Our rehabilitation clinics train people who cannot walk unaided after spinal injury or stroke. We need a powered lower-limb exoskeleton for gait training indoors: the wearer balances on crutches and a therapist walks behind.

1. Volume: 60 machines a year.
2. Wearers: 1,600 to 1,900 mm tall, up to 100 kg. Hip to knee 390 to 465 mm, knee to ankle 395 to 465 mm, hips 360 to 440 mm wide, thighs 135 to 165 mm and calves 95 to 125 mm across. Leg lengths must change between patients without tools.
3. Standing up from a chair without help from the arms: 87 N·m at each hip and 111 N·m at each knee.
4. Swing: each leg carries 6 kg of the wearer's shank and foot. Hips and knees reach 100°/s.
5. Movement: hips from 15° extension to 100° flexion, knees from straight to 100°.
6. Feet: ordinary laced shoes, EU size 43 first. The foot follows the floor by 8° each way, and the toes must not hang down in swing.
7. Mass: 23.6 kg with shoes.
8. Width: at most 750 mm with the hips set for the widest wearer, so that it passes our doors.
9. Energy: 48 V, five hours on a charge at an average of 80 W.
10. Safety: after an emergency stop or a power failure, the wearer must not sink. A helper must then be able to free each powered joint by hand.
11. Therapist: steadies the machine from behind with both hands, up to 300 N on each, and can start and halt walking without letting go.
12. Transfer: the machine waits in a sitting position on a chair. The wearer moves in from a wheelchair, so everything that holds the body must open.

# The design

**What standing up asks**

The hardest task is the chair. It sets 87 N·m at the hip and 111 N·m at the knee, with the joints strongly bent. Walking asks less torque but more speed. The wearer must get in from a wheelchair, so the frame stays behind the trunk and outside the legs. Four joints are driven: two hips and two knees.

**A drive that is long instead of wide**

The obvious drive is a geared motor on the joint's own axis. A 40 mm motor is 70 mm long and its brake 20 mm. For 440 mm hips within 750 mm overall, I have 129 mm from the housing's inner face outward. That leaves 39 mm for a reduction near 380:1 and the joint's bearings. One strain-wave stage stops at about 160:1, so this motor does not fit there. Motors in the backpack with ropes to the joints would make the legs lighter, but 143 N·m on a 40 mm lever is 3.6 kN of rope pull round a moving hip.

So I lay the drive along the thigh. The motor sits low in a housing 54 mm thick. A belt (14 to 42 teeth) climbs the tail and turns a 12 × 2 mm ball screw, whose nut pushes a 40 mm crank through two rods. The best ratio is 3 × 2π × 40 / 2 = 377.

With 0.55 N·m peak at the motor and 85% efficiency, the joint gets at least 143 N·m peak and 52 N·m lasting from 20° to 90° of flexion. At the best ratio the motor could give 176 N·m, so the controllers must hold it to the 143 N·m that the frame is sized for. The crank loses leverage toward the ends: the knee still peaks at 133 N·m at 100°, but at 89 N·m when straight. The hip also gives 89 N·m at 110°.

The screw pushes with 0.55 × 3 × 2π / 0.002 × 0.85 = 4.4 kN, under its 6.4 kN rating. Each rod takes 2.2 kN, or 79 MPa through its eye (28 mm²). Its bush sees 50 MPa on 8 × 5.5 mm, against 140 MPa allowed. A double-row angular contact bearing takes the thrust. The output hub runs in two 6805 bearings, 43 mm apart.

**Two housings, tail to tail**

Hip and knee use the same housing, 185 mm from axis to tail, so they meet at a thigh length of 370 mm. A telescoping tube between them loses: at 390 mm the gap is 20 mm, and 75 mm of stroke cannot nest in it. Instead, a flat bar runs along the outer faces and a hollow one along the inner faces. The outer bar carries the leg's bending through a parallel key in each housing. Two cam levers pin it in 10 mm steps from 370 to 490 mm.

The shank has a ribbed lower bar clamped by one cam lever, in 5 mm steps from 380 to 480 mm. It leans inward by 10.5°, which brings each ankle joint about 51 mm inside its leg plane at a shank length of 405 mm.

**Hips that slide, on a beam that twists**

Fixed legs with thicker pads for narrow wearers would put 40 mm of padding on each side of 360 mm hips, and the legs would stand that far out. So each pelvic arm slides in a 50 × 35 × 3 mm box beam, and the clear width runs from 348 to 460 mm. A hip's 143 N·m twists the beam at 143,000 / (2 × 47 × 32 × 3) = 16 MPa. The cable windows are only 25 mm long, to keep the section closed. An 8 mm spine takes both hips' torque up the back plate.

**An ankle without a motor**

A driven ankle would add at least 0.8 kg of motor, brake and screw to the end of each leg. The toes only need lifting, so two opposed springs do it. They give about 2 N·m with the foot level, against about 1.4 N·m for foot, plate and shoe. Travel is 10° each way. A hardened stainless footplate, 4 mm thick, lies under the insole, and its stirrup comes up inside the shoe.

**Holding the wearer**

Rigid hoops cradle thigh and calf from behind. Padded flaps swing open on their ends, and ratchet buckles close them. A corset, shoulder straps and a pelvic belt hold the trunk.

**Stopping without sinking**

Each motor has a 0.5 N·m spring-applied brake. At the worst ratio, 190, it holds 95 N·m even without friction. From 20° to 100°, where rising loads the joints, it holds at least 142 N·m at the knee and 129 N·m at the hip, against 111 and 87. One contact of the stop button drops the drive relays, and the other cuts the brakes' supply. A lever in a window under each drive releases its brake by hand. Each handle head has a go key, which lies sunk, and a ribbed halt key, which stands proud.

**Making 60 a year**

That is 240 drive housings and 60 or 120 of most other parts, too few for moulds or stamping dies. Most loaded parts are milled or laser-cut from 7075, with 6061 for beam, collars and handles. Motor covers are rolled from 5052 sheet. Backpack covers, hip guards and belt covers are laser-sintered in PA12, which allows their hollow shapes without tools. Crank pins, ankle pins and ankle levers are 42CrMo4. Motors, brakes, screws, bearings, belts, encoders, cam levers, buckles, battery and shoes are bought.

**Cables**

Six wires run to each leg: a power pair, logic feed, brake feed and a CAN pair. They enter the beam, follow a channel under the pelvic arm, cross near the hip's axis and run into the hollow thigh bar. There a second lead rolls in a loop as the thigh lengthens. Nothing electric lies below the knee.

**Assembly and service**

The screw, motor, brake and belt are built and tensioned on a bulkhead, joined to the output link, and lowered into the open case. Then come the lid, the thigh bars, the shank and the ankle. Beam, handles and back plate are built separately. The legs then slide in, and the backpack covers and padding follow. With the thigh lengthened, the belt can be reached by removing one screw and its cover.

**Check against the brief**

- *Volume:* met; no made part needs a mould or stamping die.
- *Lengths and hip width:* met, at 370–490, 380–480 and 348–460 mm. Leg lengths need no tools; hip width needs a key.
- *Fit:* thighs and calves are laid out for 130–170 and 90–131 mm; to be tested on wearers. Thick thighs need the pelvis set wider, because the closed flaps come near each other. The hip pads then stand off narrow hips; thicker ones for such wearers have to be worked out. How corset and shoulder straps fit wearers of 1,600 to 1,900 mm is to be tried.
- *Standing up:* met by calculation. The knee gives 111 N·m or more from 7° up; below that the leg is nearly straight and asks little. The hip gives at least 121 N·m from 20° to 100°, against 87. Rising takes more than the lasting torque, so the motors' heat over repeated rises is to be tested.
- *Swing:* 8,000 rpm / 377 is 127°/s unloaded; speed with the 6 kg is to be tested. Holding a thigh level asks an estimated 60 to 89 N·m, above the lasting rating, so long holds belong to the brake.
- *Movement:* angles met, at −20° to 110° and 0° to 100°. The knee stops at the 100° asked, because at 110° the gap behind it, between shank and motor cover, would close to about 1 mm. At 100° about 14 mm remain, but a finger needs 25 mm, so safety for fingers is missed and hands must keep clear. A flexible guard must close this gap; how it folds and where it is fixed, so that it follows the knee from straight to 100°, has to be worked out.
- *Feet:* travel met at 10°; toe lift met by calculation with the foot level. The stirrup's strength is to be tested. The shoe is drawn as a laced size 43; whether a foot has room in it beside plate and stirrup is to be tried.
- *Mass:* missed. I estimate 26.6 kg, 3 kg over; brakes, feet and cuffs are part of it. Leaving out even the whole 2.15 kg battery would not cure that, so I ask the clinics: is 26.6 kg acceptable, plus what the pawls and knee guards below add?
- *Width:* met, at 670 mm over the closed levers at the widest setting.
- *Energy:* met by calculation; 500 Wh / 80 W is 6.3 hours from a new pack. Five hours take 400 Wh, so a pack that has lost a fifth must be replaced.
- *Safety:* met by calculation while the belt is whole, missed when it breaks. The brake holds through it, so the belt is a service item. As a broken one would drop a standing wearer, a sprung pawl must then lock the ball screw's own pulley until a helper lifts it by hand. There is room for it between the belt's two runs; its trigger, its teeth and its hand lift have to be worked out, and its catch is to be tested. Freeing a loaded joint by hand is to be tested.
- *Therapist:* the keys lie about 60 and 70 mm beyond the grip's end; whether small hands reach them without letting go is to be tried. The handle tube sees 89 MPa at 300 N, against a yield of 240 MPa; its bolt hole and collar are to be tested.
- *Transfer:* every cuff and strap opens; to be tried from a wheelchair.

The model below still lacks the pawls for a broken belt, the guards behind the knees and the thicker hip pads. All must be added before it is released; the mass waits for the clinics' answer.

design.py (build123d, millimetres) builds the pieces and their assembly, and ends with product, the parts list, where each made piece names the folder of its shop programs. Its other words: bodies: what moves as one, the first standing still; joins: how the copies of a body hold; joints: a tree, each at 0 in the pose drawn; stops: copies that meet at the end of a range; loops: pins that close a linkage; couples: gears, screws, belts and cables; springs: their two ends; order: each copy with the way it comes from, and how far; show: about six seconds of the product at work; yearly: how many are made in a year; spec: the ratings, loads, sizes and flows of such a product; drives: what moves each axis; tools: tool points with their payload; balances: it walks, flies, swims or balances; harnesses: wires and cables with their ends, holds and runs, cut to length. Part 1 of 5:

FILE: design.py
"""Leg pieces are drawn with the joint's axis along z. In a drive housing x runs from the joint to the tail and y to the
front of the thigh; in the shank x points forward and y up; in the pelvic frame the arm runs along -x. On a right-hand
piece +z points away from the wearer, but toward the wearer in a knee's drive housing. Back pieces have the product's axes and their origin midway between the hips."""

import math
from collections import defaultdict
from functools import cache

from build123d import *


# ---- Skeleton and pose
THIGH, THIGH_RANGE, THIGH_STEP = 470, (370, 490), 10
SHANK, SHANK_RANGE = 405, (380, 480)
LEG_Y, WIDTH_TRAVEL, WIDTH_STEP = 235, (-8, 48), 4  # 348 to 460 clear between the hip pads
ANKLE_Z = 96
HIP_POSE, HIP_RANGE = 88, (-20, 110)  # flexion
KNEE_POSE, KNEE_RANGE = 80, (0, 100)  # at 110 the shank would all but touch the motor cover
ANKLE_SWING = 10  # each way
ARM_RISE = 26  # pelvic arm above the level
LEAN = 10.5  # the shank leans toward the wearer
THIGH_DROP = 90 - HIP_POSE
SHANK_RAKE = HIP_POSE - KNEE_POSE
HIP_Z = ANKLE_Z + SHANK * math.cos(math.radians(SHANK_RAKE)) + THIGH * math.sin(math.radians(THIGH_DROP))

# ---- Threads and screws
PITCH = {2.5: 0.45, 3: 0.5, 4: 0.7, 5: 0.8, 6: 1, 8: 1.25}
CLEAR = {2.5: 2.9, 3: 3.4, 4: 4.5, 5: 5.5, 6: 6.6}
CAP_HEAD = {2.5: (4.5, 2), 3: (5.5, 2.5), 4: (7, 3), 5: (8.5, 4), 6: (10, 5)}  # ISO 4762: head, key
BUTTON_HEAD = {3: (5.7, 2), 4: (7.6, 2.5), 5: (9.5, 3), 6: (10.5, 4), 8: (14, 5)}  # ISO 7380: head, key
CLINCH = {4: (5.4, 7.9), 5: (6.4, 8.7)}  # self-clinching nuts: hole, body
SUNK_HEAD = 2.24  # ISO 10642: head over thread diameter
INSERT_D, INSERT_L = 8, 8.5  # steel thread inserts M6, M8 x 1 outside
SEAM_W, SEAM_DEPTH = 0.8, 0.25  # seams and ticks that the laser marks
TICK_W, TICK_DEPTH = 1.6, 0.4  # milled ticks

# ---- Fits
PRESS, DOWEL_PRESS = 0.04, 0.02  # a turned seat over its reamed hole; a reamed hole under its m6 dowel
BUSH_PLAY, LINED_PLAY = 0.08, 0.04  # off the pin, for a bronze and for a PTFE-lined bush

# ---- Drive housing, the same at hips and knees
HALF, ROOM, RIM, SKIN = 27, 18, 6, 3  # outer and inner half width, rim, least wall
TOP, TAIL, NOSE_R, BROW_X = 68, 185, 61, -7
SEAM_Y, STEP_Y = -20, 26  # lower edge of the halves; their step at the tail
SLOT_HALF, SLOT_END = 8.5, 114  # rim slot for the link; angle at which it ends
CHIN_Y, CHIN_R = -66, 42  # round joint cover
CHIN_SCREWS = [(-27, -14.5), (25, -14.5)]
BADGE_X, BADGE_Y, BADGE_R = -16, -9, 55  # recess in both faces
PIN_HOLE, LID_PIN_HOLES = (9, 14), [(63, 63), (82, 63)]
DOWEL_D, DOWEL_SLIP, CASE_DOWELS = 2.5, 2.52, [(8, 65), (172, 65)]
FILLER_END, FILLER_PEGS = 163, (121, 151)  # angles
SLOT_RAMP = 7  # the slot's end slopes over this angle and pushes a finger out
BELLY_X, BELLY_Y, BELLY_TOP, BELLY_T = 44, -28.5, 24, 1.5  # motor cover
HIP_COVER_SCREWS = [(x, 16) for x in (57, 96, 116, 149)]
KNEE_COVER_SCREWS = [(x, 16) for x in (57, 96, 116, 137)]
BAR_SCREWS = [(138, 54), (178, 54)]
BAR_KEY, BAR_KEY_W, BAR_KEY_L, BAR_KEY_PLAY = (158, 46), 5, 50, 0.04  # DIN 6885 A; it slides in a D10 keyway
WALL_T, WALL_RIM, WIPER_Y, WIPER_GAP = 2, 10, -30, 0.7  # the wall in the motor cover's mouth
CUFF_BOLT = (148, 8)
BRACKET_SCREWS = [(106, 16), (126, 16)]
CABLE_WINDOW, WINDOW_L, WINDOW_W = (143, 35.5), 14, 11
SERVICE_WINDOW = (47, -30, 141, 10)
CAP_D, CAP_NECK, CAP_L = 22, 3, 11

# ---- Drive train
RATED_TORQUE, PEAK_TORQUE, JOINT_SPEED = 52, 143, 125  # N m, and degrees a second
RISING_TORQUE = {"hip": 87, "knee": 111}  # what a wearer of 100 kg asks without help from the arms
LINK_T, LINK_R, LINK_W, TANG_W = 16, 37, 32, 26
HUB_D, HUB_FLANGE, HUB_FLANGE_T, HUB_CIRCLE = 28, 48, 3.5, 38
JOINT_BEARING = (25, 28.8, 37, 7)  # 6805: bore, inner ring, outside, width
JOINT_SEAT = JOINT_BEARING[2]  # H7: the outer rings slide in
HUB_HALF, HUB_THREAD_L = ROOM + JOINT_BEARING[3], 14
SCREW_BEARING = (10, 16, 30, 14)  # 3200-2RS
CRANK, HIP_CRANK, KNEE_CRANK = 40, 84, 38  # radius, and angle of the crank in its link
SHROUD_R, SHROUD_TAIL_R, SHROUD_CHIN_R, SHROUD_T = 54.5, 52.5, 48, 3  # the tail passes the screw's tip, and the chin the nut
ROD, ROD_T, ROD_Z, ROD_EYE, ROD_W = 92, 4, 13.5, 17, 10
PIN_D, BUSH_D, CRANK_PIN_D, CRANK_COLLAR = 8, 10, 12, 14
ROD_BUSH_FLANGE, ROD_BUSH_Z = 15, (ROD_Z - 1, ROD_Z + 4.5)
POST_R, POST_ANGLE, POST_D, BUFFER_D = 34, -14, 9, 12
SCREW_Y, SCREW_D, SCREW_LEAD, SCREW_TIP = 37.5, 12, 2, 42
SCREW_END, PULLEY_SEAT = TAIL - 6, 3.5  # the belt comes off between the screw's end and the tail wall
NUT_D, NUT_L, NUT_NOSE, NUT_LOCK, TRUNNION_D, TRUNNION_T = 22, 20, 18, 4, 26, 14
SHOE_L, SHOE_W, SHOE_BORE, SHOE_WAY, WAY_Z = 16, 14, 7, (37, 134), 23.5
BULKHEAD_X, BULKHEAD_T, BULKHEAD_HALF, BULKHEAD_TOP = 152, 15.5, 21, 58.5
BULKHEAD_BACK = BULKHEAD_X + BULKHEAD_T
BULKHEAD_SCREWS = [(160, 54), (160, 4)]
RETAINER_T = 3
RETAINER_SCREWS = [(SCREW_Y + y, side * z) for y, z in ((18, 3.8), (-14, 12)) for side in (-1, 1)]
MOTOR_Y, MOTOR_D, MOTOR_L, MOTOR_X, MOTOR_PILOT, MOTOR_CIRCLE, MOTOR_SHAFT = -30.2, 40, 70, 161, 22, 32, 6
MOTOR_SLIDE, MOTOR_SCREW_X = (-0.7, 1.3), BULKHEAD_BACK - 3.1  # the motor's slots: to tension the belt, and to slacken it
BRAKE_L, BRAKE_CIRCLE = 20, 33
RELEASE_X, RELEASE_L, RELEASE_W, RELEASE_T, RELEASE_SWING = MOTOR_X - MOTOR_L - BRAKE_L / 2, 25.5, 12, 1.5, 12  # the brake's lever
RELEASE_ROOM = 11  # for a fingertip in front of the lever, which ends inside the motor cover
BELT_PITCH, BELT_W, BELT_X, MOTOR_TEETH, SCREW_TEETH = 3, 9, 169.5, 14, 42  # HTD 3M
PULLEY_BAY, PULLEY_BAY_Z = (BULKHEAD_BACK + 0.1, 10, TAIL - SKIN, 48.8), 21.8
BELT_COVER_SCREW = 4
RING_D, RING_T, READER_ANGLE, READER_SCREWS, READER_T = 39, 4.5, 14, (25, 32), 9
SERVO_BOARD, SERVO_Z = (47, -18, 141, 21), -18
SERVO_SCREWS = [(51, -14), (137, -14), (84, 17)]
BUS_SOCKETS, FEED_Y, BUS_Y = {"in": (122.5, "J2", "J8"), "out": (134.5, "J1", "J7")}, -4.3, 4  # x, the feed's socket and the bus's
BOARD_T = 1.6
THERMAL_PAD, THERMAL_PAD_T = (78, -17, 128, -6), 3.5  # squeezed to 3

# ---- Thigh slide and cuff
BAR, BAR_T = (129, 27, 363, 65), 8
DUCT, DUCT_T, DUCT_WALL, DUCT_DEPTH = (56, 27, 383, 65), 13, 2.5, 8.5  # the inner bar
DUCT_BUSHES = [(61, 34.5), (288, 58.5)]
BUNDLE_D, CABLE_BUSH_D, CABLE_BUSH_L = 5, 8, 8
DUCT_CABLE_Z = HALF + DUCT_DEPTH - CABLE_BUSH_D / 2
DUCT_DIVIDER, DUCT_LID, DUCT_LID_T = (214, 44, 292, 48), (183, 308), 0.5
CABLE_SLIT = 2.6  # the wires are laid in one by one, with their plugs on
BRACKET, BRACKET_Z, STOP_PIN, STOP_PIN_D = (98, -50, 184, 66), 46, (140, 46), 4
THIGH_STRAPS = [(109, 52), (175, 52)]
HOOP_W, HOOP_T = 40, 8  # section
# The hoop cradles the thigh from behind, and the flap wraps its inner side: thighs of 130 to 170 across
THIGH_HOOP_TOP, THIGH_HOOP = 49, [75, (150, 68), 24]
THIGH_CUFF_TRAVEL = 25
PAD_T, THIGH_PAD_W, CALF_PAD_W, FLAP_W, FLAP_T = 10, 90, 70, 100, 5
THIGH_PAD = [THIGH_HOOP[0], (THIGH_HOOP[1][0], THIGH_HOOP[1][1] - PAD_T), THIGH_HOOP[2] + 4]
FLAP_EYE, FLAPS = 35, {"thigh": [64, (30, 55), 22, (65, 72), 56],  # a band: straights, and bends as (angle, inner radius)
                       "shin": [50, (60, 70), 110]}
FLAP_TONGUE = {"thigh": 0, "shin": 54}  # padding beyond the panel, which tucks in under the straps: calves of 90 to 131
FLAP_PANEL_T, FLAP_HEM = 2.5, 7  # the plastic panel on the flap carries its pull
BUCKLE_X, BUCKLE_PITCH = 24, 58
LADDER_W, LADDER_T, LADDER_PITCH = 22, 2.6, 5
STRAP_EYE, FLAP_EYE_D, BUSH_FLANGE_T, NIP = 8, 12, 1.8, 0.3
BUSHES = {"Strap bush": (STRAP_EYE, 15, 2.5), "Flap bush": (FLAP_EYE_D, 21, FLAP_T + FLAP_PANEL_T - NIP)}  # eye, flange, grip
LEVER_L, LEVER_PIVOT, CAM_D, CAM_OFFSET, CAM_WASHER_T = 78, 10, 14, (-0.2, -1.4), 1.6  # the cam lies past its dead centre
CAM_LIFT = round(CAM_OFFSET[0] - CAM_OFFSET[1], 1)
STUDS = {"Cam lever": (16, 16), "Pin cam lever": (17, 9), "Long cam lever": (86, 16)}  # length, thread
THIGH_FLAP_SWINGS, THIGH_STRAP_SWINGS = {1: -75, -1: 95}, {1: (183, 118), -1: (178, 80)}
T_SLOT, T_NUT_L, T_NUT_T, T_WEB = 10, 16, 3.5, 4

# ---- Shank and ankle; heights are measured from the knee
KINK, ANKLE_KINK = -67, -348  # the lean starts and ends here
SHANK_TOP, SHANK_END, SHANK_HALF, SOCKET_W, SOCKET_END = -70, -292, 13, 42, -116
TANG_END, TANG_SCREWS = -110, (-82, -102)
SHANK_CAP_SCREWS = [(x, y) for x in (-16.5, 16.5) for y in (-74.5, -92, -111)]
CHANNEL_TOP, SHANK_BOLT = -142, -275
LOWER_W, LOWER_T, LOWER_TOP, LOWER_WEB = 36, 16, -170, 5
RIB_PITCH, RIB_GROOVE, RIB_HALF, RIB_DEPTH = 5, 2.6, 12.5, 1  # the lower bar's ribbing sets the length
SHANK_TEETH, TOOTH_H = range(SHANK_BOLT - 10, SHANK_BOLT + 21, 2 * RIB_PITCH), 0.8
SCALLOP, SCALLOP_DEPTH = [(30, -160), (13.5, -160), (13.5, -186), (19.5, -240), (30, -240)], 2
RAIL, RAIL_Y, RAIL_W, RAIL_Z, RAIL_T, RAIL_LUG = (-51, 47), -136, 40, 11, 6, 12
SHIN_CUFF_TRAVEL = (-17, 15)
RAIL_PLATE, RAIL_PLATE_T, RAIL_FORK, RAIL_PIN, RAIL_PIN_D = (-16, -11.7, 22, 11.7), 2, 37, 13, 3
CALF_HOOP, CALF_HOOP_SCREWS = [118, (90, 64), 26], [(-11, 6), (11, 6)]  # 131 clear between the pads
CALF_PAD = [68, (90, CALF_HOOP[1][1] - PAD_T), CALF_HOOP[2] + 2]
STRAP_PLATE, STRAP_PLATE_T = (-20, -188, 78, -96), 6
STRAP_PLATE_SCREWS = [(x, y) for x in (-13, 13) for y in (-122, -135)]
SHIN_STRAPS = [(66, -107), (66, -177)]
SHIN_FLAP_SWING, SHIN_STRAP_SWINGS = -62, {1: (3, -100), -1: (-4, -14)}
ANKLE_TOP, ANKLE_W, ANKLE_R, ANKLE_HALF, ANKLE_ROOM = 53, 54, 21, 13, 8  # from the ankle's axis
ANKLE_SPLIT = 10  # the housing's walls stand so high round the plugs' threads
ANKLE_TANG_END, ANKLE_TANG_SCREW = 34, 44
ANKLE_TANG_PLAY = 0.03  # H7/g6, so that the screws' preload clamps the tang
ANKLE_SCREWS = [(-15.5, 0), (15.5, 0), (0, ANKLE_TANG_SCREW)]
ANKLE_PIN, ANKLE_BUSH_D, ANKLE_SEAT, ANKLE_DOT = 10, 13, 11.7, 4  # only the pin's tip comes through the wall
ANKLE_LEVER_T, ANKLE_LEVER_W, TONGUE_W, TONGUE = 10, 22, 14, (16, 35)
ANKLE_CRANK, BLADE_T = (-28, -40), 6  # the lever steps inward here, over the shoe's collar
SPRING_Y, SPRING_D, SPRING_BORE = 24, 10.7, 11
# Front (1) and rear (-1) spring: they lift the toes with 2.1 N m when level, where foot, plate and shoe weigh 1.4
SPRING_WIRE, SPRING_COILS, SPRING_FREE, SPRING_SEAT = {1: 1.6, -1: 1}, {1: 16, -1: 9}, {1: 56, -1: 34}, {1: 46.5, -1: 35}
KNOB_D, KNOB_L, KNOB_EYE = 18, {1: 21, -1: 11}, 5
PLUG_THREAD, PLUG_THREAD_START, PLUG_THREAD_L = 14, 20, 9
BLADE = [(20, -28), (24, -43), (59, -46), (59, -60), (-11, -60)]  # from the ankle's axis
STIRRUP = [(-15, -28), (20, -28), (112, -52)]  # its upper edge; as a rib it carries the forefoot's load back to the blade
STIRRUP_PAD_T, STIRRUP_PAD_LAP = 3, 3  # the pad stands over the steel's edges
STIRRUP_SCREWS = [(-4, -53), (-4, -35), (19, -50), (52, -53)]
FOOTPLATE_T, FOOTPLATE_BEND, STIRRUP_OUT = 4, 8, 39
STIRRUP_ROOT = STIRRUP_OUT - FOOTPLATE_T - FOOTPLATE_BEND
FOOTPLATE = [(STIRRUP[0][0], 20), (-34, 10), (-34, -26), (60, -34), (135, -47), (135, -16), (STIRRUP[-1][0], 17)]
SHOE_IN, TOE_IN = 55, 0.05  # the shoe's middle lies so far inside the ankle, and runs inward at this slope
SOLE_H, TOE_SPRING = 24, 28
INSOLE_T, TOE_BREAK = 3, 165
SOLE_ROWS = [(0, -44, 221, 50), (10, -49, 228, 55), (SOLE_H, -48, 231, 54), (54, -45, 231, 53)]  # z, heel, toe, half width
UPPER_ROWS = [(SOLE_H, -46, 227, 52), (43, -47, 226, 52), (56, -46, 196, 52), (66, -44, 146, 51), (78, -41, 102, 46),
              (90, -39, 74, 40), (102, -38, 54, 34)]
EYELETS = range(62, 134, 16)
SHOE_PANELS = [[(100, 0), (120, 0), (146, 80), (130, 80)], [(150, 0), (153, 36), (168, 45), (240, 54), (240, 0)],
               [(-60, 0), (-14, 0), (-30, 52), (-60, 66)],
               [(30, 0), (66, 0), (90, 56), (58, 60)]]  # stripe, toe cap, heel cap and side patch, seen from the side
SOLE_LIP = (9, 1)  # the sole's upper band: height, and how far it is set in
LAST = [(0, 0), (0.04, 0.68), (0.15, 0.98), (0.42, 1.01), (0.68, 1), (0.9, 0.66), (1, -0.08), (0.92, -0.76),
        (0.7, -1), (0.42, -0.8), (0.16, -0.8), (0.04, -0.55)]  # the shoe's outline, in lengths and half widths

# ---- Pelvic frame
ARM_START, ARM_H, ARM_W, ARM_BEND, ARM_REACH = -70, 43.2, 28.2, 42, 200  # it fits the box section's smallest bore
LINER_T, HIP_TANG, CHANNEL_Y, CHANNEL_W = 3, (-150, -10, -60, 16), 4, CABLE_BUSH_D + 0.1
ARM_POCKETS = [(-150, -14, -110, 14), (-102, -16, -84, 16)]
ARM_TOP_SCREW, ARM_SIDE_SCREWS = -140, [(-80, 3), (-124, 3)]
GUARD_R, GUARD_Z, GUARD_T, GUARD_NECK, GUARD_SCREWS = 66, -42, 6, -116, [(-93, 12), (-109, 12)]
GUARD_BOSS, GUARD_FLOOR, BELT_BAR = 21.5, 8, (-6, 22, 38)  # the boss on the hub; x and heights of the belt's bar
LIMITER_D, LIMITER_PROUD = 11, 0.2  # the steel sleeve that takes the hub screw's preload off the guard
GUARD_CABLE, ARM_CABLE_X, ARM_CABLE_OUT = (-11, -34), -101, 176
ARM_BUSH_Y, ARM_BUSH_IN = CHANNEL_Y - CABLE_BUSH_D / 2, 166
BEAM_X, BEAM_W, BEAM_H, BEAM_WALL, BEAM_HALF = -232, 35, 50, 3, 164
BEAM_WINDOW, BEAM_WINDOW_W = (44, 56), 13  # short, so that the hips' torque twists a closed section
LINER_SCREWS = [(-78, 11), (-130, -11), (-186, 11), (-186, -11)]
COLLAR_Y, COLLAR_T, COLLAR_WALL, COLLAR_BACK, COLLAR_NOSE = 148, 32, 7.5, -288, 16
GIB_SCREWS, GIB_L, COLLAR_PLAY, SLEEVE_L = (-12, 12), 12, 0.6, 62  # the gib screws take up the arm's play
SADDLE_HALF, DOUBLER_L, DOUBLER_T = 38, 48, 8
SPINE, SPINE_T = [(SADDLE_HALF, 61), (SADDLE_HALF, 130), (18, 300)], 8  # half widths at heights
SPINE_SCREWS = [(side * y, z) for y, z in ((24, 150), (17, 220), (10, 288)) for side in (-1, 1)]
BEAM_SCREWS = [(y, z) for y in (-12, 12) for z in (-13, 13)]
SADDLE_SCREWS = [(y, z) for y in (-28, 28) for z in (72, 104)]
HANDLE_D, HANDLE_WALL, HANDLE_X, HANDLE_BOLT, SLEEVE_X = 22, 2, -262, -276, -256
HANDLE_FOOT, HANDLE_BEND, HANDLE_R, HANDLE_RISE = 38, 57, 50, 142
GRIP_BORE, GRIP_D, GRIP_L, GRIP_RIBS, NECK_L, HEAD_HALF, HEAD_SEAT = 21.4, 34, 117, 8, 22, 16, 14
HEAD = [(-17, -NECK_L), (17, -NECK_L), (17, 2), (27, 24), (16, 52), (-8, 55), (-38, 29), (-17, 2)]
KEY_RISE = {"halt": 2.5, "go": -0.6}  # above the head's face: a brush reaches only the halt key
KEY, KEY_BOARD, KEY_PITCH, KEY_DEPTH = (9, 15), (28, 28), 14, 13
SWITCH_H, KEY_GAP, KEY_PAD, KEY_PAD_T = 5.1, 0.2, 8, 3
KEY_STROKE = 1.5  # the switch closes at 0.8, and the pad gives until the legs stand on the board

# ---- Back unit
PLATE_X, PLATE_T, PLATE_HALF, PLATE_Z, FLANGE = -160, 3, 100, (-58, 349), 21
FLANGE_SCREW_X, SHELL_SCREWS = -174, (-25, 45, 165, 270)
SHELL_WALL = 2.5
SHELL_ROWS = [(-161, 103, -63, 351.5, 8), (-204, 103, -63, 351.5, 8), (-240, 80, -61, 346, 24),
              (-257, 62, 10, 330, 24)]  # x, half width, bottom, top, corner
BATTERY, BATTERY_PAD_T, BATTERY_GAP, BATTERY_PLAY = (70, 134, 110), 3, 2, 0.5
BATTERY_STRAP_W, BATTERY_STRAP_T, BATTERY_STRAP_R, BATTERY_STUDS = 60, 1.5, 3, [(83, -20), (83, 20)]
POWER_BOARD, POWER_Z, MAIN_BOARD, MAIN_Z = (150, 72), 212, (110, 60), 296
STANDOFF, BOARD_MARGIN = 16, 5
STOP_SWITCH, CHARGE_SOCKET, POWER_BUTTON = (-25, 290), (0, 172), (-190, 332)
TAB_PITCH = {2: 6, 4: 4}  # of a panel part's solder tabs, by their number
SHOULDER_Y, SHOULDER_W, SHOULDER_T, WEBBING_W, WEBBING_T = 62, 64, 5, 25, 1.5
BACK_PAD_HALF, BACK_PAD_Z, BACK_PAD_T, CUSHION_T = 76, (-50, 358), 5, 5
BACK_CUSHION = (BACK_PAD_HALF / 2 - 1, sum(BACK_PAD_Z) / 2 + 22)
SADDLE_ACCESS = 13  # the saddle's screws come out through pad and cushions
WING_T, WING_Z, WING_ROOT, WING_PANEL, WING_CORNER, WING_HEM, BINDING_W = 1.5, (80, 272), 77, 52, 35, 6, 10
WING = [30, (45, 31.5), WING_PANEL, (35, 31.5), WING_PANEL, (25, 31.5), 62]
WING_SHELL_T, WING_STRIP_T = 2, 3  # a plastic shell stiffens each wing, and a strip clamps both to the back plate
WING_SCREWS = [(88, z) for z in range(100, 253, 38)]
SHOULDER_EYE, SHOULDER_YAW, YOKE_L = 14, {1: -76, -1: 176}, 27
SHOULDER = {1: [29, (22, 14), 97, (-105, 28)], -1: [29, (75, 12), 12, (-85, 20), 24, (-78, 22)]}
SHOULDER_L, SHOULDER_TAIL, SHOULDER_SWEEP, SHOULDER_HEM = 198, 170, 38, 5  # the tail curves under the arm
SHOULDER_SEAMS = [((34, -25), (34, 25)), ((128, -42), (134, -2))]  # across the right strap's tail
WEBBING_EYE = [(210, 2.5), 7.8, (-30, 3)]  # round a buckle's bar, and back on itself
BUCKLE_W, BUCKLE_T, BUCKLE_BAR, LOCK_PITCH, TABS, TAB_HEM = 31, 8, 4.8, 13, {"Buckle tab": 26, "Shoulder tab": 105}, 15
SHOULDER_WEBBING_L, PULL_LOOP, PULL_LOOP_AT = 600, [78, (200, 20), 55], 125
SHOULDER_RUN = {1: [215, (-12, 200), 128], -1: [125]}
SHOULDER_SPARE = {1: [], -1: [78, (-180, 1.5), 60, (180, 1.5), 60, (-180, 1.5), 60, (180, 1.5)]}
CHEST_RUN, CHEST_SPARE, CHEST_LOCK, CHEST_DROOP = 170, 110, (14, 78), 60  # takes the other shoulder's strap, across the chest
BELT_HEIGHTS = (32, -55)
CORSET_BELT = [95, *[(180, 1.5), 75, (-180, 1.5), 75] * 3, *WEBBING_EYE, 55]
HIP_STRAP_HEM, HIP_STRAP_DRAPE = 20, [43, (-90, 24), 38, (-90, 24), 92, *WEBBING_EYE, 35]
SEAT_FLAP_Z, SEAT_FLAP = -12, [24, (90, 25), 200]
VENTS = range(212, 250, 8)

# ---- Plugs: their nets from pin 1 on
FEED_PINS, BUS_PINS, PHASE_PINS, BRAKE_PINS = "GND +48V", "ON CANH VBRAKE CANL", "U V W", "VBRAKE BRAKE"
SENSOR_PINS, ANGLE_PINS = "+5V GND HALL_A HALL_B HALL_C ENC_A ENC_B WINDING", "+5V GND ANGLE"
LINK_PINS, KEY_PINS = "+12V GND CANH CANL RUN STOP_OK VBAT", "+3V3 GND KEY_GO KEY_HALT"
BATTERY_PINS, CHARGE_PINS, SWITCH_PINS, STOP_PINS = "GND BAT", "CHARGE GND", "LOGIC ON", "+12V COIL ON VBRAKE"

X, Y, Z = Vector(1, 0, 0), Vector(0, 1, 0), Vector(0, 0, 1)
CUT, KEEP = Mode.SUBTRACT, Mode.INTERSECT
FROM_BASE = (Align.CENTER, Align.CENTER, Align.MIN)
FLIP = Rot(180, 0, 0)


# ---------------------------------------------------------------- Features


def polar(radius, angle, centre=(0, 0)):
    return centre[0] + radius * math.cos(math.radians(angle)), centre[1] + radius * math.sin(math.radians(angle))


def bolt_circle(d, count, start=45):
    return [polar(d / 2, start + k * 360 / count) for k in range(count)]


def at_z(spots, z):
    return [(x, y, z) for x, y in spots]


def facing(point, way):
    """A place at point whose z axis points the given way."""
    return Location(Plane(origin=point, z_dir=way))


def area(x0, y0, x1, y1, r=0, mode=Mode.ADD):
    """A rectangle between two corners, in the open sketch."""
    with Locations(((x0 + x1) / 2, (y0 + y1) / 2)):
        if r:
            RectangleRounded(abs(x1 - x0), abs(y1 - y0), r, mode=mode)
        else:
            Rectangle(abs(x1 - x0), abs(y1 - y0), mode=mode)


def discs(spots, d, mode=Mode.ADD):
    with Locations(*spots):
        Circle(d / 2, mode=mode)


def slot(a, b, width, mode=Mode.ADD):
    run = Vector(b) - Vector(a)
    with Locations(Vector(a) + run / 2):
        SlotCenterToCenter(run.length, width, rotation=math.degrees(math.atan2(run.Y, run.X)), mode=mode)


def figure(points, r=0, mode=Mode.ADD):
    """A polygon in the open sketch, with all corners rounded by r."""
    face = Face(Wire.make_polygon(points))
    face = face if face.normal_at().Z > 0 else Face(Wire.make_polygon(points[::-1]))
    add(face.fillet_2d(r, face.vertices()) if r else face, mode=mode)


def wedge(start, end, mode=Mode.ADD):
    """All that lies between two angles about the origin."""
    figure([(0, 0), *(polar(200, start + (end - start) * k / 4) for k in range(5))], mode=mode)


def block(x0, y0, z0, x1, y1, z1, mode=Mode.ADD):
    with Locations(((x0 + x1) / 2, (y0 + y1) / 2, (z0 + z1) / 2)):
        Box(abs(x1 - x0), abs(y1 - y0), abs(z1 - z0), mode=mode)


def bosses(points, way, d, length, mode=Mode.ADD):
    with Locations(*(facing(p, way) for p in points)):
        Cylinder(d / 2, length, align=FROM_BASE, mode=mode)


def holes(points, way, d, depth, mouth=0):
    """Holes drilled the given way, with a 90 degree mouth of that diameter."""
    bosses(points, way, d, depth, CUT)
    if mouth:
        with Locations(*(facing(p, way) for p in points)):
            Cone(mouth / 2, d / 2, (mouth - d) / 2, align=FROM_BASE, mode=CUT)


def slots(plane, runs, width, depth):
    with BuildSketch(plane) as outline:
        for a, b in runs:
            slot(a, b, width)
    extrude(outline.sketch, depth, mode=CUT)


def tapped(points, way, d, depth):
    """Blind threads, with the core drilled three pitches further."""
    holes(points, way, d, depth)
    holes(points, way, d - PITCH[d], depth + 3 * PITCH[d])


def sunk(points, way, d, depth):
    """Clearance holes for countersunk screws."""
    holes(points, way, CLEAR[d], depth, SUNK_HEAD * d)


def turned(profile, mode=Mode.ADD):
    """A body of revolution about z from (diameter, z) corners."""
    revolve(Face(Wire.make_polygon([(d / 2, 0, z) for d, z in profile])), Axis.Z, mode=mode)


def sleeve(bore, outside, length):
    with BuildPart() as ring:
        turned([(bore, 0), (outside, 0), (outside, length), (bore, length)])
    return ring.part


def other_hand(part, about=Plane.XY):
    with BuildPart() as twin:
        mirror(part, about=about)
    return twin.part


def rim_of(part, z):
    """The outer edges of the largest face at height z."""
    level = [f for f in part.faces().filter_by(Plane.XY) if abs(f.center().Z - z) < 1e-4]
    return max(level, key=lambda f: f.area).outer_wire().edges()


def straights(path, t):
    """Where each straight of a band starts: x along it, z up from its underside. Positive bends fold up."""
    places = [Location()]
    for length, (angle, radius) in zip(path[::2], path[1::2]):
        centre = radius + t if angle > 0 else -radius
        places.append(places[-1] * Pos(length, 0, centre) * Rot(0, -angle, 0) * Pos(0, 0, -centre))
    return places


def flat_length(path, t):
    return sum(path[::2]) + sum(math.radians(abs(angle)) * (radius + t / 2) for angle, radius in path[1::2])


def run_out(path, t, length):
    """Ends a path with the straight that brings it to a flat length."""
    return [*path, round(length - flat_length(path, t), 1)]


def layer(path, t, lift, thickness, trim=(0, 0)):
    """The path of a second band that lies lift above the underside of the first, shorter by trim at its two ends."""
    other = [(step[0], step[1] + (t - lift - thickness if step[0] > 0 else lift)) if k % 2 else step for k, step in enumerate(path)]
    return [other[0] - trim[0], *other[1:-1], other[-1] - trim[1]]


def band(path, width, t, corners=(0, 0), start=Location(), mode=Mode.ADD):
    """A strip of even thickness along its straights and bends, with the corners of its two ends rounded."""
    places = [start * place for place in straights(path, t)]
    for k, (place, length) in enumerate(zip(places, path[::2])):
        flat = Face(Wire.make_polygon([(0, -width / 2), (length, -width / 2), (length, width / 2), (0, width / 2)]))
        for r, index, side in ((corners[0], 0, 0), (corners[1], len(places) - 1, -1)):
            if r and k == index:
                flat = flat.fillet_2d(r, flat.vertices().group_by(Axis.X)[side])
        extrude(place * flat, t, dir=Plane(place).z_dir, mode=mode)
    for place, length, (angle, radius) in zip(places, path[::2], path[1::2]):
        end = Face(Wire.make_polygon([(length, y * width / 2, z) for y, z in ((-1, 0), (1, 0), (1, t), (-1, t))]))
        hinge = Axis((length, 0, radius + t if angle > 0 else -radius), -Y if angle > 0 else Y)
        revolve(place * end, hinge.located(place), abs(angle), mode=mode)


# ---------------------------------------------------------------- Standard parts


def hex_socket(z, key, depth):
    with BuildSketch(Plane.XY.offset(z)) as hexagon:
        RegularPolygon(key / 2, 6, major_radius=False)
    extrude(hexagon.sketch, -depth, mode=CUT)


def shank_of(d, length):
    return [(d, 0.1 * d - length), (0.8 * d, -length), (0, -length)]


def make_countersunk_screw(d, length):
    with BuildPart() as screw:
        turned([(0, 0), (SUNK_HEAD * d, 0), (d, (1 - SUNK_HEAD) * d / 2), *shank_of(d, length)])
        hex_socket(0, BUTTON_HEAD[d][1], 0.44 * d)
    return screw.part


def make_cap_screw(d, length):
    head, key = CAP_HEAD[d]
    with BuildPart() as screw:
        turned([(0, d), (0.9 * head, d), (head, 0.9 * d), (head, 0), (d, 0), *shank_of(d, length)])
        hex_socket(d, key, 0.55 * d)
    return screw.part


def make_button_screw(d, length):
    head, key = BUTTON_HEAD[d]
    with BuildPart() as screw:
        turned([(0, 0.55 * d), (0.48 * head, 0.55 * d), (0.85 * head, 0.3 * d), (head, 0.08 * d), (head, 0), (d, 0),
                *shank_of(d, length)])
        hex_socket(0.55 * d, key, 0.33 * d)
    return screw.part


def make_nut(d, across, height):
    with BuildPart() as nut:
        with BuildSketch():
            RegularPolygon(across / 2, 6, major_radius=False)
            Circle(d / 2, mode=CUT)
        extrude(amount=height)
    return nut.part


def make_lock_nut(d, across, hexagon, height):
    with BuildPart() as nut:
        add(make_nut(d, across, hexagon))
        turned([(d, hexagon), (0.94 * across, hexagon), (0.8 * across, height), (d, height)])
    return nut.part


def make_clinch_nut(d):
    hole, body = CLINCH[d]
    with BuildPart() as nut:
        turned([(d, 2), (body, 2), (body, 0), (hole, 0), (hole, -0.9), (d, -0.9)])
    return nut.part


def make_clinch_stud():
    with BuildPart() as stud:
        turned([(0, 0), (4, 0), (4, 11.5), (3.1, 12), (0, 12)])
    return stud.part


def make_dowel(d, length):
    with BuildPart() as pin:
        Cylinder(d / 2, length, align=FROM_BASE)
        chamfer(pin.edges().filter_by(GeomType.CIRCLE), 0.3)
    return pin.part


def make_e_clip():
    with BuildPart() as clip:  # DIN 6799, size 6
        with BuildSketch():
            Circle(6)
            Circle(3, mode=CUT)
            area(0, -2.6, 7, 2.6, mode=CUT)
        extrude(amount=0.7)
    return clip.part


def make_set_screw(d, length):
    with BuildPart() as screw:
        turned([(0, 0), (d, 0), *shank_of(d, length)])
        hex_socket(0, d / 2, 0.6 * d)
    return screw.part


def make_parallel_key():
    with BuildPart() as key:
        with BuildSketch():
            SlotOverall(BAR_KEY_L, BAR_KEY_W)
        extrude(amount=BAR_KEY_W / 2, both=True)
        chamfer(key.edges().filter_by(Plane.XY), 0.3)
    return key.part


def make_inner_ring(bearing):
    return sleeve(bearing[0], bearing[1], bearing[3])


def make_outer_ring(bearing):
    return sleeve(bearing[1] + 0.2, bearing[2], bearing[3])


def flanged_bush(eye, flange, grip):
    with BuildPart() as bush:
        turned([(CLEAR[5], 0), (eye - 0.3, 0), (eye - 0.3, grip), (flange, grip), (flange, grip + BUSH_FLANGE_T - 0.5),
                (flange - 1, grip + BUSH_FLANGE_T), (CLEAR[5], grip + BUSH_FLANGE_T)])
    return bush.part


def make_strap_bush():
    return flanged_bush(*BUSHES["Strap bush"])


def make_flap_bush():
    return flanged_bush(*BUSHES["Flap bush"])


def make_standoff():
    return sleeve(3, 4.2, STANDOFF)


def make_cable_bush():
    return sleeve(BUNDLE_D, CABLE_BUSH_D, CABLE_BUSH_L)


def make_cam_lever():
    with BuildPart() as lever:
        with BuildSketch(Plane.XZ):
            figure([(0, 17), (0, 10), (22, 10), (48, 7), (LEVER_L, 11), (LEVER_L, 14), (48, 11), (22, 16)], r=1.2)
            discs([(CAM_OFFSET[0], LEVER_PIVOT + CAM_OFFSET[1])], CAM_D)
        extrude(amount=11, both=True)
        with BuildSketch():
            figure([(-8, -7.5), (30, -7.5), (LEVER_L - 10, -9.9), (LEVER_L - 10, 9.9), (30, 7.5), (-8, 7.5)])
            discs([(LEVER_L - 10.5, 0)], 20)
        extrude(amount=20, mode=KEEP)
        block(-9, -3.2, 0, 9, 3.2, 20, CUT)
        holes([(0, -8, LEVER_PIVOT)], Y, 8.1, 16)
    return lever.part


def make_cam_stud(length):
    with BuildPart() as stud:
        turned([(0, LEVER_PIVOT), (6, LEVER_PIVOT), *shank_of(6, length)])
        bosses([(0, -7.5, LEVER_PIVOT)], Y, 8, 15)
    return stud.part


def make_cam_washer():
    with BuildPart() as washer:
        turned([(6.2, 0), (17, 0), (17, CAM_WASHER_T - 0.5), (16, CAM_WASHER_T), (6.2, CAM_WASHER_T)])
    return washer.part


# ---------------------------------------------------------------- Drive housing


def nose_outline(inset=0):
    """The housing's side outline, or one that lies inset inside it."""
    tangent = math.degrees(math.atan2(TOP, BROW_X) + math.acos(NOSE_R / math.hypot(TOP, BROW_X)))
    brow = BROW_X + inset * math.tan(math.radians(tangent - 90) / 2)
    with BuildSketch() as outline:
        Circle(NOSE_R - inset)
        wedge(tangent, 270, KEEP)
        figure([(0, 0), polar(NOSE_R - inset, tangent), (brow, TOP - inset), (TAIL - inset / 2, TOP - inset),
                (TAIL - inset / 2, -NOSE_R), (0, -NOSE_R)])
        fillet(outline.vertices().sort_by_distance((brow, TOP - inset))[0], 20 - inset)
        if inset:
            fillet(outline.vertices().sort_by_distance((TAIL, TOP))[0], 4.5)
    return outline.sketch


def slot_ramp(end, mode=Mode.ADD):
    """What lies above the sloping end of a rim slot."""
    foot = Vector(polar(NOSE_R - RIM + 1, end))
    top = foot + 3 * (Vector(polar(NOSE_R, end - SLOT_RAMP)) - foot)
    figure([foot, top, polar(2 * NOSE_R, end)], mode=mode)


@cache
def housing_half():
    """What case and lid share, drawn as the lid."""
    with BuildPart() as half:
        with BuildSketch():
            add(nose_outline())
            area(-NOSE_R, -NOSE_R, TAIL, SEAM_Y, mode=CUT)
            area(BULKHEAD_BACK, -NOSE_R, TAIL + 9, STEP_Y, 4.5, CUT)
        extrude(amount=HALF)
        chamfer(rim_of(half.part, HALF), 0.8)
        extrude(nose_outline(RIM), ROOM, mode=CUT)
        with BuildSketch():
            wedge(SLOT_END, 220)
            slot_ramp(SLOT_END)
        extrude(amount=SLOT_HALF, mode=CUT)
        with BuildSketch() as relief:  # room for the crank pin
            Circle(NOSE_R - RIM - 3)
            Circle(23, mode=CUT)
            wedge(27, 188, KEEP)
            fillet(relief.vertices(), 4.5)
            area(42, 49, 128, 60, 4.5)
        extrude(amount=HALF - SKIN, mode=CUT)
        with BuildSketch():  # way of the guide shoe
            area(SHOE_WAY[0], SCREW_Y - SHOE_W / 2, SHOE_WAY[1], SCREW_Y + SHOE_W / 2, 2.6)
        extrude(amount=WAY_Z, mode=CUT)
        with BuildSketch():  # groove for the bulkhead, bay for the servo board
            area(BULKHEAD_X - 0.1, -30, BULKHEAD_BACK + 0.1, TOP - RIM - 0.5, 2.6)
            area(SERVO_BOARD[0] - 2, -30, SERVO_BOARD[2] + 2, SERVO_BOARD[3] + 3, 4.5)
        extrude(amount=BULKHEAD_HALF, mode=CUT)
        with BuildSketch():
            area(*PULLEY_BAY, 2.6)
        extrude(amount=PULLEY_BAY_Z, mode=CUT)
        with BuildSketch():
            with Locations(CABLE_WINDOW):
                RectangleRounded(WINDOW_L, WINDOW_W, 3.2)
        extrude(amount=HALF, mode=CUT)
        with BuildSketch(Plane.XY.offset(HALF)):  # seat of the thigh bar's key
            with Locations(BAR_KEY):
                SlotOverall(BAR_KEY_L, BAR_KEY_W)
        extrude(amount=-BAR_KEY_W / 2, mode=CUT)
        slots(Plane.XY.offset(HALF), [((BAR_SCREWS[0][0], BAR[3] - 1), (BAR_SCREWS[0][0], TOP + 1))], TICK_W, -TICK_DEPTH)  # index
        with BuildSketch(Plane.XY.offset(HALF)) as badge:
            Circle(BADGE_R)
            area(-NOSE_R, BADGE_Y, BADGE_X, TOP, mode=KEEP)
            fillet(badge.vertices(), 3.2)
        extrude(amount=-0.8, mode=CUT)
        holes([(0, 0, ROOM)], Z, JOINT_SEAT, JOINT_BEARING[3], JOINT_SEAT + 1)
        holes([(0, 0, ROOM)], Z, 30, JOINT_BEARING[3] + 0.5)
        holes([(0, 0, ROOM)], Z, CAP_D + 1, HALF)
        holes(at_z([PIN_HOLE], HALF), -Z, 2, SKIN)
        holes(at_z([polar(NOSE_R - RIM / 2, a) for a in FILLER_PEGS], SLOT_HALF), Z, 3.2, 4)
        sunk(at_z(CHIN_SCREWS, HALF), -Z, 3, HALF - ROOM)
        sunk(at_z([*BULKHEAD_SCREWS, polar(POST_R, POST_ANGLE)], HALF), -Z, 4, HALF - ROOM)
        holes(at_z([polar(POST_R, POST_ANGLE)], ROOM), Z, POST_D + 0.1, 3)
        holes(at_z(sorted({*HIP_COVER_SCREWS, *KNEE_COVER_SCREWS}), HALF), -Z, 3, HALF - ROOM)
        holes(at_z(BRACKET_SCREWS, HALF), -Z, 5, HALF - ROOM)
        holes(at_z(BAR_SCREWS, HALF), -Z, INSERT_D, HALF - ROOM)
        holes(at_z([CUFF_BOLT], HALF), -Z, CLEAR[6], HALF - ROOM)
    return half.part


def make_drive_lid():
    with BuildPart() as lid:
        add(housing_half())
        with BuildSketch():
            area(*SERVICE_WINDOW, 7)
        extrude(amount=HALF, mode=CUT)
        holes(at_z(SERVO_SCREWS[2:], 0), Z, CLEAR[6], HALF)  # for the key of the board's upper screw
        holes(at_z(LID_PIN_HOLES, HALF), -Z, 2, SKIN)
        holes(at_z(CASE_DOWELS[:1], 0), Z, DOWEL_SLIP, 6, DOWEL_D + 0.6)
        with BuildSketch():  # the second dowel only keeps the lid from turning
            with Locations(CASE_DOWELS[1]):
                SlotOverall(DOWEL_D + 1.5, DOWEL_D + 0.05)
        extrude(amount=6, mode=CUT)
    return lid.part


def make_drive_case():
    with BuildPart() as case:
        mirror(housing_half(), about=Plane.XY)
        holes(at_z(CASE_DOWELS, 0), -Z, DOWEL_D - DOWEL_PRESS, 6, DOWEL_D + 0.6)
        bosses(at_z(SERVO_SCREWS, -BULKHEAD_HALF), Z, 6, BULKHEAD_HALF + SERVO_Z)
        holes(at_z(SERVO_SCREWS, SERVO_Z), -Z, 3, HALF)
        tapped(at_z([polar(r, READER_ANGLE) for r in READER_SCREWS], -ROOM), -Z, 3, 5.5)
    return case.part


def make_joint_cover_right():
    chin = polar(NOSE_R, 180 - math.degrees(math.asin(SEAM_Y / NOSE_R)))
    with BuildPart() as cover:
        with BuildSketch(Plane.XY.offset(SLOT_HALF)) as outline:
            with BuildLine():
                TangentArc((0, CHIN_Y), chin, tangent=(-1, 0))
                TangentArc((0, CHIN_Y), (CHIN_R, CHIN_Y + CHIN_R), tangent=(1, 0))
                Polyline((CHIN_R, CHIN_Y + CHIN_R), (CHIN_R, SEAM_Y), chin)
            make_face()
        extrude(amount=HALF - SLOT_HALF)
        chamfer(rim_of(cover.part, HALF), 0.8)
        with BuildSketch() as hollow:
            add(outline.sketch_local)
            offset(amount=-SKIN)
            area(-NOSE_R, SEAM_Y - 6, NOSE_R, 0, mode=CUT)
            fillet(hollow.vertices().group_by(Axis.Y)[-1], 4.5)
        extrude(amount=HALF - SKIN, mode=CUT)
        with BuildSketch(Plane.XY.offset(SLOT_HALF)) as tabs:  # tabs behind the housing's wall
            area(-40, SEAM_Y - 5, 38, SEAM_Y)
            for x, y in CHIN_SCREWS:
                slot((x, SEAM_Y - 0.5), (x, y + 1.5), 8)
            fillet([v for v in tabs.vertices() if abs(v.Y - SEAM_Y) < 1e-4 and abs(v.X) < 35], 3.2)
        extrude(amount=ROOM - SLOT_HALF)
        block(-NOSE_R, SEAM_Y - 7, 0, NOSE_R, 0, LINK_T / 2 + HUB_FLANGE_T + 1, CUT)
        holes(at_z(CHIN_SCREWS, ROOM), -Z, 3, ROOM)
    return cover.part


def make_joint_cover_left():
    return other_hand(make_joint_cover_right())


def motor_cover(screws):
    stroke = RELEASE_L * math.sin(math.radians(RELEASE_SWING))
    with BuildPart() as cover:
        with BuildSketch(Plane.YZ.offset(BELLY_X)):
            slot((BELLY_Y, 0), (TOP, 0), 2 * (HALF + BELLY_T))
            slot((BELLY_Y, 0), (TOP, 0), 2 * HALF, CUT)
            area(BELLY_TOP, -TOP, TAIL, TOP, mode=CUT)
        extrude(amount=TAIL - 0.5 - BELLY_X)
        fillet(cover.edges().filter_by(Axis.Z).group_by(Axis.Y)[-1], 3)
        holes(at_z(screws, -TOP), Z, CLEAR[3], 2 * TOP)
        with BuildSketch(Plane.YZ.offset(RELEASE_X - RELEASE_T / 2 - RELEASE_ROOM)):  # window of the brake's lever
            figure([(BELLY_Y, 0), *(polar(2 * HALF, 180 + a, (BELLY_Y, 0)) for a in (-16, 16))])
        extrude(amount=round(RELEASE_ROOM + RELEASE_T + stroke, 1), mode=CUT)
    return cover.part


def make_hip_motor_cover():
    return motor_cover(HIP_COVER_SCREWS)


def make_knee_motor_cover_right():
    with BuildPart() as cover:
        add(motor_cover(KNEE_COVER_SCREWS))
        holes(at_z(BRACKET_SCREWS, 0), Z, CLEAR[5], TOP)
        holes(at_z([CUFF_BOLT], -TOP), Z, CLEAR[6], 2 * TOP)
    return cover.part


def make_knee_motor_cover_left():
    return other_hand(make_knee_motor_cover_right())


def make_cover_wall():
    """Shuts the motor cover's mouth, flush with its edge, and wipes the link's shroud."""
    top = SEAM_Y - 0.3
    with BuildPart() as wall:
        for inset, start, mode in ((0.1, 0, Mode.ADD), (WALL_T, WALL_T, CUT)):
            with BuildSketch(Plane.YZ.offset(BELLY_X + start)):
                slot((BELLY_Y, 0), (TOP, 0), 2 * (HALF - inset))
                area(top, -TOP, TAIL, TOP, mode=CUT)
            extrude(amount=WALL_RIM, mode=mode)
        block(BELLY_X - 4, WIPER_Y, -LINK_T / 2, BELLY_X, top, LINK_T / 2)
        holes([(0, 0, -SLOT_HALF)], Z, 2 * (SHROUD_CHIN_R + WIPER_GAP), 2 * SLOT_HALF)
    return wall.part


def make_belt_cover():
    top, depth = STEP_Y - 0.3, TAIL - 0.5 - BULKHEAD_BACK
    with BuildPart() as cover:
        with BuildSketch(Plane.YZ.offset(BULKHEAD_BACK)):
            slot((BELLY_Y, 0), (top, 0), 2 * HALF - 0.6)
        extrude(amount=2.5)
        for wall, mode in ((0, Mode.ADD), (2, CUT)):
            with BuildSketch(Plane.YZ.offset(BULKHEAD_BACK)) as drop:
                figure([(MOTOR_Y - 15 + wall, wall - 12.8), (TOP, wall - 31), (TOP, 31 - wall), (MOTOR_Y - 15 + wall, 12.8 - wall)])
                fillet(drop.vertices().group_by(Axis.X)[0], 14 - wall)
            extrude(amount=depth - wall, mode=mode)
        with BuildSketch():
            area(BULKHEAD_BACK, -TOP, TAIL + 9, top, 4.6)
        extrude(amount=TOP, both=True, mode=KEEP)
        bosses([(BULKHEAD_BACK, BELT_COVER_SCREW, 0)], X, 12, depth - 1)
        holes([(BULKHEAD_BACK, BELT_COVER_SCREW, 0)], X, CLEAR[4], depth)
        holes([(BULKHEAD_BACK + 9, BELT_COVER_SCREW, 0)], X, 8, depth)
    return cover.part


def make_slot_filler():
    with BuildSketch() as tongue:  # lies on the housing's own ramp
        slot_ramp(SLOT_END + 0.3)
        add(nose_outline(), mode=KEEP)
        wedge(SLOT_END - SLOT_RAMP, FILLER_END, KEEP)
    with BuildPart() as filler:
        with BuildSketch():
            Circle(NOSE_R)
            Circle(NOSE_R - RIM, mode=CUT)
            wedge(SLOT_END + 0.2, FILLER_END, KEEP)
            add(tongue.sketch)
            slot_ramp(FILLER_END, CUT)
        extrude(amount=SLOT_HALF - 0.2, both=True)
        bosses(at_z([polar(NOSE_R - RIM / 2, a) for a in FILLER_PEGS], -SLOT_HALF - 3), Z, 2.8, 2 * SLOT_HALF + 6)
    return filler.part


# ---------------------------------------------------------------- Drive train


def link_swing(joint, flexion):
    """How far the link's arm stands from the housing's nose, toward the front of the thigh."""
    return flexion - 90 + ARM_RISE if joint == "hip" else -flexion


def sector(radius, start, end):
    with BuildSketch() as pie:
        Circle(radius)
        wedge(start, end, KEEP)
    return pie.sketch


def shroud(crank_angle, tail):
    """A closed ring on the link, which keeps the slot shut all round however the joint stands. The stop post stands inside it."""
    with BuildSketch() as ring:
        add(sector(SHROUD_R, crank_angle, 175))
        with Locations(Rot(0, 0, crank_angle)):
            area(SHROUD_TAIL_R, -TOP, TOP, TOP, mode=CUT)
        add(sector(SHROUD_TAIL_R, tail, crank_angle))
        add(sector(SHROUD_CHIN_R, -175, tail))
        fillet(ring.vertices().sort_by_distance(polar(SHROUD_CHIN_R, tail))[0], 2.6)
        for radius, start, end in ((SHROUD_R, crank_angle + 26, 148), (SHROUD_CHIN_R, -142, crank_angle - 22)):
            SlotArc(Edge.make_circle((LINK_R + radius - SHROUD_T) / 2, start_angle=start, end_angle=end),
                    radius - SHROUD_T - LINK_R, mode=CUT)
    return ring.sketch

def crank_disc(joint, crank_angle, limits):
    """The part of a link that lies in the housing: hub seat, crank, shroud, stop notch and the root of the arm."""
    first, last = sorted(POST_ANGLE + link_swing(joint, limit) for limit in limits)
    pin, ring = polar(CRANK, crank_angle), shroud(crank_angle, SLOT_END + link_swing("hip", HIP_RANGE[0]) - 1)
    with BuildPart() as link:
        with BuildSketch() as outline:
            add(ring)
            figure([(0, -LINK_W / 2), (-50, -LINK_W / 2), (KINK, -TANG_W / 2), (KINK, TANG_W / 2), (-50, LINK_W / 2), (0, LINK_W / 2)])
            if joint == "hip":
                area(KINK, 0, -LINK_R, HIP_TANG[3])
            for corner in (polar(SHROUD_R, 163), polar(SHROUD_CHIN_R, -160)):
                fillet(outline.vertices().sort_by_distance(corner)[0], 2.6)
            SlotArc(Edge.make_circle(POST_R, start_angle=first, end_angle=last), BUFFER_D + 0.4, mode=CUT)
        extrude(amount=LINK_T / 2, both=True)
        holes([(0, 0, LINK_T / 2)], -Z, HUB_D, LINK_T, HUB_D + 1.6)
        holes(at_z([pin], LINK_T / 2), -Z, CRANK_PIN_D, LINK_T, CRANK_PIN_D + 1)
        holes(at_z(bolt_circle(HUB_CIRCLE, 4), LINK_T / 2), -Z, 3, LINK_T)
    return link.part


def make_hip_link():
    with BuildPart() as link:
        add(crank_disc("hip", HIP_CRANK, HIP_RANGE))
        with BuildSketch() as tang:
            area(HIP_TANG[0], HIP_TANG[1], -45, HIP_TANG[3])
            area(KINK, -TANG_W / 2, HIP_TANG[2], 0)
            chamfer(tang.vertices().group_by(Axis.X)[0], 2)
            fillet(tang.vertices().sort_by_distance((KINK, HIP_TANG[1]))[0], 2.6)
        extrude(amount=LINK_T / 2, both=True)
        holes(at_z(ARM_SIDE_SCREWS, LINK_T / 2), -Z, 6, LINK_T)
        tapped([(ARM_TOP_SCREW, HIP_TANG[3], 0)], -Y, 6, 13)
    return link.part


def make_knee_link_right():
    tang = Pos(KINK, 0, 0) * Rot(0, LEAN, 0) * Pos(-KINK, 0, 0)
    with BuildPart() as link:
        add(crank_disc("knee", KNEE_CRANK, KNEE_RANGE))
        with BuildSketch(Plane.XZ):
            discs([(KINK, 0)], LINK_T)
            with Locations(Pos(KINK, 0) * Rot(0, 0, -LEAN)):
                area(TANG_END - KINK, -LINK_T / 2, 0, LINK_T / 2)
        extrude(amount=TANG_W / 2, both=True)
        holes([(tang * Pos(x, TANG_W / 2, 0)).position for x in TANG_SCREWS], -Y, 6, TANG_W)
    return link.part


def make_knee_link_left():
    return other_hand(make_knee_link_right())


def make_joint_hub():
    seat, end, face, press = JOINT_BEARING[0] + 0.01, HUB_HALF, LINK_T / 2, HUB_D + PRESS
    slip = HUB_D - 0.05  # the encoder ring is glued on here
    with BuildPart() as hub:
        turned([(0, -end), (seat - 1, -end), (seat, 0.5 - end), (seat, -ROOM), (slip - 1, -ROOM), (slip, 0.5 - ROOM),
                (slip, -face), (press, 1 - face), (press, face), (HUB_FLANGE, face), (HUB_FLANGE, face + HUB_FLANGE_T),
                (HUB_D, face + HUB_FLANGE_T), (HUB_D, ROOM), (seat, ROOM), (seat, end - 0.5), (seat - 1, end), (0, end)])
        holes([(0, 0, end)], -Z, 6.8, 2 * end)
        holes([(0, 0, end)], -Z, 8, HUB_THREAD_L)
        holes([(0, 0, -end)], Z, 8, HUB_THREAD_L)
        sunk(at_z(bolt_circle(HUB_CIRCLE, 4), face + HUB_FLANGE_T), -Z, 3, HUB_FLANGE_T)
    return hub.part


def make_pivot_cap():
    with BuildPart() as cap:
        turned([(0, 3.5), (CAP_D - 2, 3.5), (CAP_D, 2.5), (CAP_D, 0), (6.2, 0), (6.2, -CAP_NECK), (8, -CAP_NECK),
                *shank_of(8, CAP_L)])
        block(-CAP_D, -1, 2, CAP_D, 1, 4, CUT)
    return cap.part


def make_pivot_washer():
    return sleeve(8.5, CAP_D, 2)


def make_crank_pin():
    body, neck, shoulder, groove = CRANK_PIN_D + PRESS, PIN_D - LINED_PLAY, ROD_BUSH_Z[0] - 0.1, ROD_BUSH_Z[1] + 0.15
    end = [(neck, shoulder), (neck, groove), (6, groove), (6, groove + 0.8), (neck, groove + 0.8), (neck, groove + 2),
           (neck - 1, groove + 2.5), (0, groove + 2.5)]
    with BuildPart() as pin:
        turned([*((d, -z) for d, z in reversed(end)), (body - 1, -shoulder), (body, 0.5 - shoulder), (body, LINK_T / 2),
                (CRANK_COLLAR, LINK_T / 2), (CRANK_COLLAR, shoulder), *end])
    return pin.part


def make_connecting_rod():
    with BuildPart() as rod:
        with BuildSketch() as outline:
            area(0, -ROD_W / 2, ROD, ROD_W / 2)
            discs([(0, 0), (ROD, 0)], ROD_EYE)
            fillet([v for v in outline.vertices() if abs(v.Y) > 1], 10)
            discs([(0, 0), (ROD, 0)], BUSH_D, CUT)
        extrude(amount=ROD_T)
    return rod.part


def make_rod_bush():
    back, tip = (z - ROD_Z for z in ROD_BUSH_Z)
    with BuildPart() as bush:
        turned([(PIN_D, back), (ROD_BUSH_FLANGE, back), (ROD_BUSH_FLANGE, 0), (BUSH_D + PRESS, 0), (BUSH_D + PRESS, tip), (PIN_D, tip)])
    return bush.part


def make_nut_trunnion():
    neck, peg, shoulder, step, tip = PIN_D - LINED_PLAY, SHOE_BORE + 0.08, ROD_BUSH_Z[0] - 0.1, ROD_BUSH_Z[1] + 0.15, WAY_Z - 0.7
    end = [(TRUNNION_D, shoulder), (neck, shoulder), (neck, step), (peg, step), (peg, tip - 0.5), (peg - 1, tip), (0, tip)]
    with BuildPart() as trunnion:
        turned([*((d, -z) for d, z in reversed(end)), *end])
        Box(TRUNNION_T, 2 * HALF, 2 * HALF, mode=KEEP)
        holes([(TRUNNION_T / 2, 0, 0)], -X, NUT_NOSE, TRUNNION_T)  # M18 x 1
        holes([(0, 0, 0)], Y, NUT_LOCK, TRUNNION_D)
    return trunnion.part


def make_guide_shoe():
    with BuildPart() as shoe:
        with BuildSketch():
            RectangleRounded(SHOE_L, SHOE_W - 0.15, 2)
            Circle(SHOE_BORE / 2, mode=CUT)
        extrude(amount=WAY_Z - ROD_BUSH_Z[1] - 0.3)
        chamfer(shoe.faces().sort_by(Axis.Z)[-1].outer_wire().edges(), 1)  # leads into the way
    return shoe.part


def make_stop_post():
    end = ROOM + 3
    with BuildPart() as post:
        turned([(0, -end), (POST_D - 1, -end), (POST_D, 0.5 - end), (POST_D, end - 0.5), (POST_D - 1, end), (0, end)])
        tapped([(0, 0, end)], -Z, 4, 12)
        tapped([(0, 0, -end)], Z, 4, 12)
    return post.part


def make_stop_buffer():
    return sleeve(POST_D - 0.3, BUFFER_D, LINK_T)


def motor_screws():
    return [(MOTOR_Y + y, z) for y, z in bolt_circle(MOTOR_CIRCLE, 4, 0)]


def make_bulkhead():
    shaft, *screws = ([(y + move, z) for move in MOTOR_SLIDE] for y, z in [(MOTOR_Y, 0), *motor_screws()])
    with BuildPart() as plate:
        with BuildSketch(Plane.YZ.offset(BULKHEAD_X)):
            area(MOTOR_Y - 2, -BULKHEAD_HALF, BULKHEAD_TOP, BULKHEAD_HALF)
            discs([(MOTOR_Y - 2, 0)], 2 * BULKHEAD_HALF)
        extrude(amount=BULKHEAD_T)
        chamfer([edge for face in plate.faces().filter_by(Plane.YZ) for edge in face.edges()], 0.8)  # leads into the grooves
        block(BULKHEAD_X, -TOP, -HALF, MOTOR_X, MOTOR_Y + MOTOR_D / 2 + 2.2, HALF, CUT)
        holes([(BULKHEAD_X, SCREW_Y, 0)], X, SCREW_BEARING[2], SCREW_BEARING[3], SCREW_BEARING[2] + 1)
        holes([(BULKHEAD_X, SCREW_Y, 0)], X, SCREW_BEARING[2] - 5, BULKHEAD_T)
        slots(Plane.YZ.offset(MOTOR_X), [shaft], MOTOR_PILOT + 0.1, 2.2)
        slots(Plane.YZ.offset(MOTOR_X), [shaft], MOTOR_SHAFT + 3, BULKHEAD_T)
        slots(Plane.YZ.offset(MOTOR_X), screws, CLEAR[3], BULKHEAD_T)
        slots(Plane.YZ.offset(MOTOR_SCREW_X), screws, 6, BULKHEAD_T)
        tapped([(BULKHEAD_X, y, z) for y, z in RETAINER_SCREWS], X, 3, 8.5)
        holes([(BULKHEAD_BACK, BELT_COVER_SCREW, 0)], -X, 4, BULKHEAD_T)
        tapped(at_z(BULKHEAD_SCREWS, BULKHEAD_HALF), -Z, 4, 12)
        tapped(at_z(BULKHEAD_SCREWS, -BULKHEAD_HALF), Z, 4, 12)
    return plate.part


def make_bearing_retainer():
    with BuildPart() as plate:
        with BuildSketch(Plane.YZ.offset(BULKHEAD_X)):
            area(SCREW_Y - 20, 0.5 - ROOM, SCREW_Y + 23, ROOM - 0.5, 3)
            discs([(SCREW_Y, 0)], SCREW_BEARING[2] - 5, CUT)
        extrude(amount=-RETAINER_T)
        sunk([(BULKHEAD_X - RETAINER_T, y, z) for y, z in RETAINER_SCREWS], X, 3, RETAINER_T)
    return plate.part
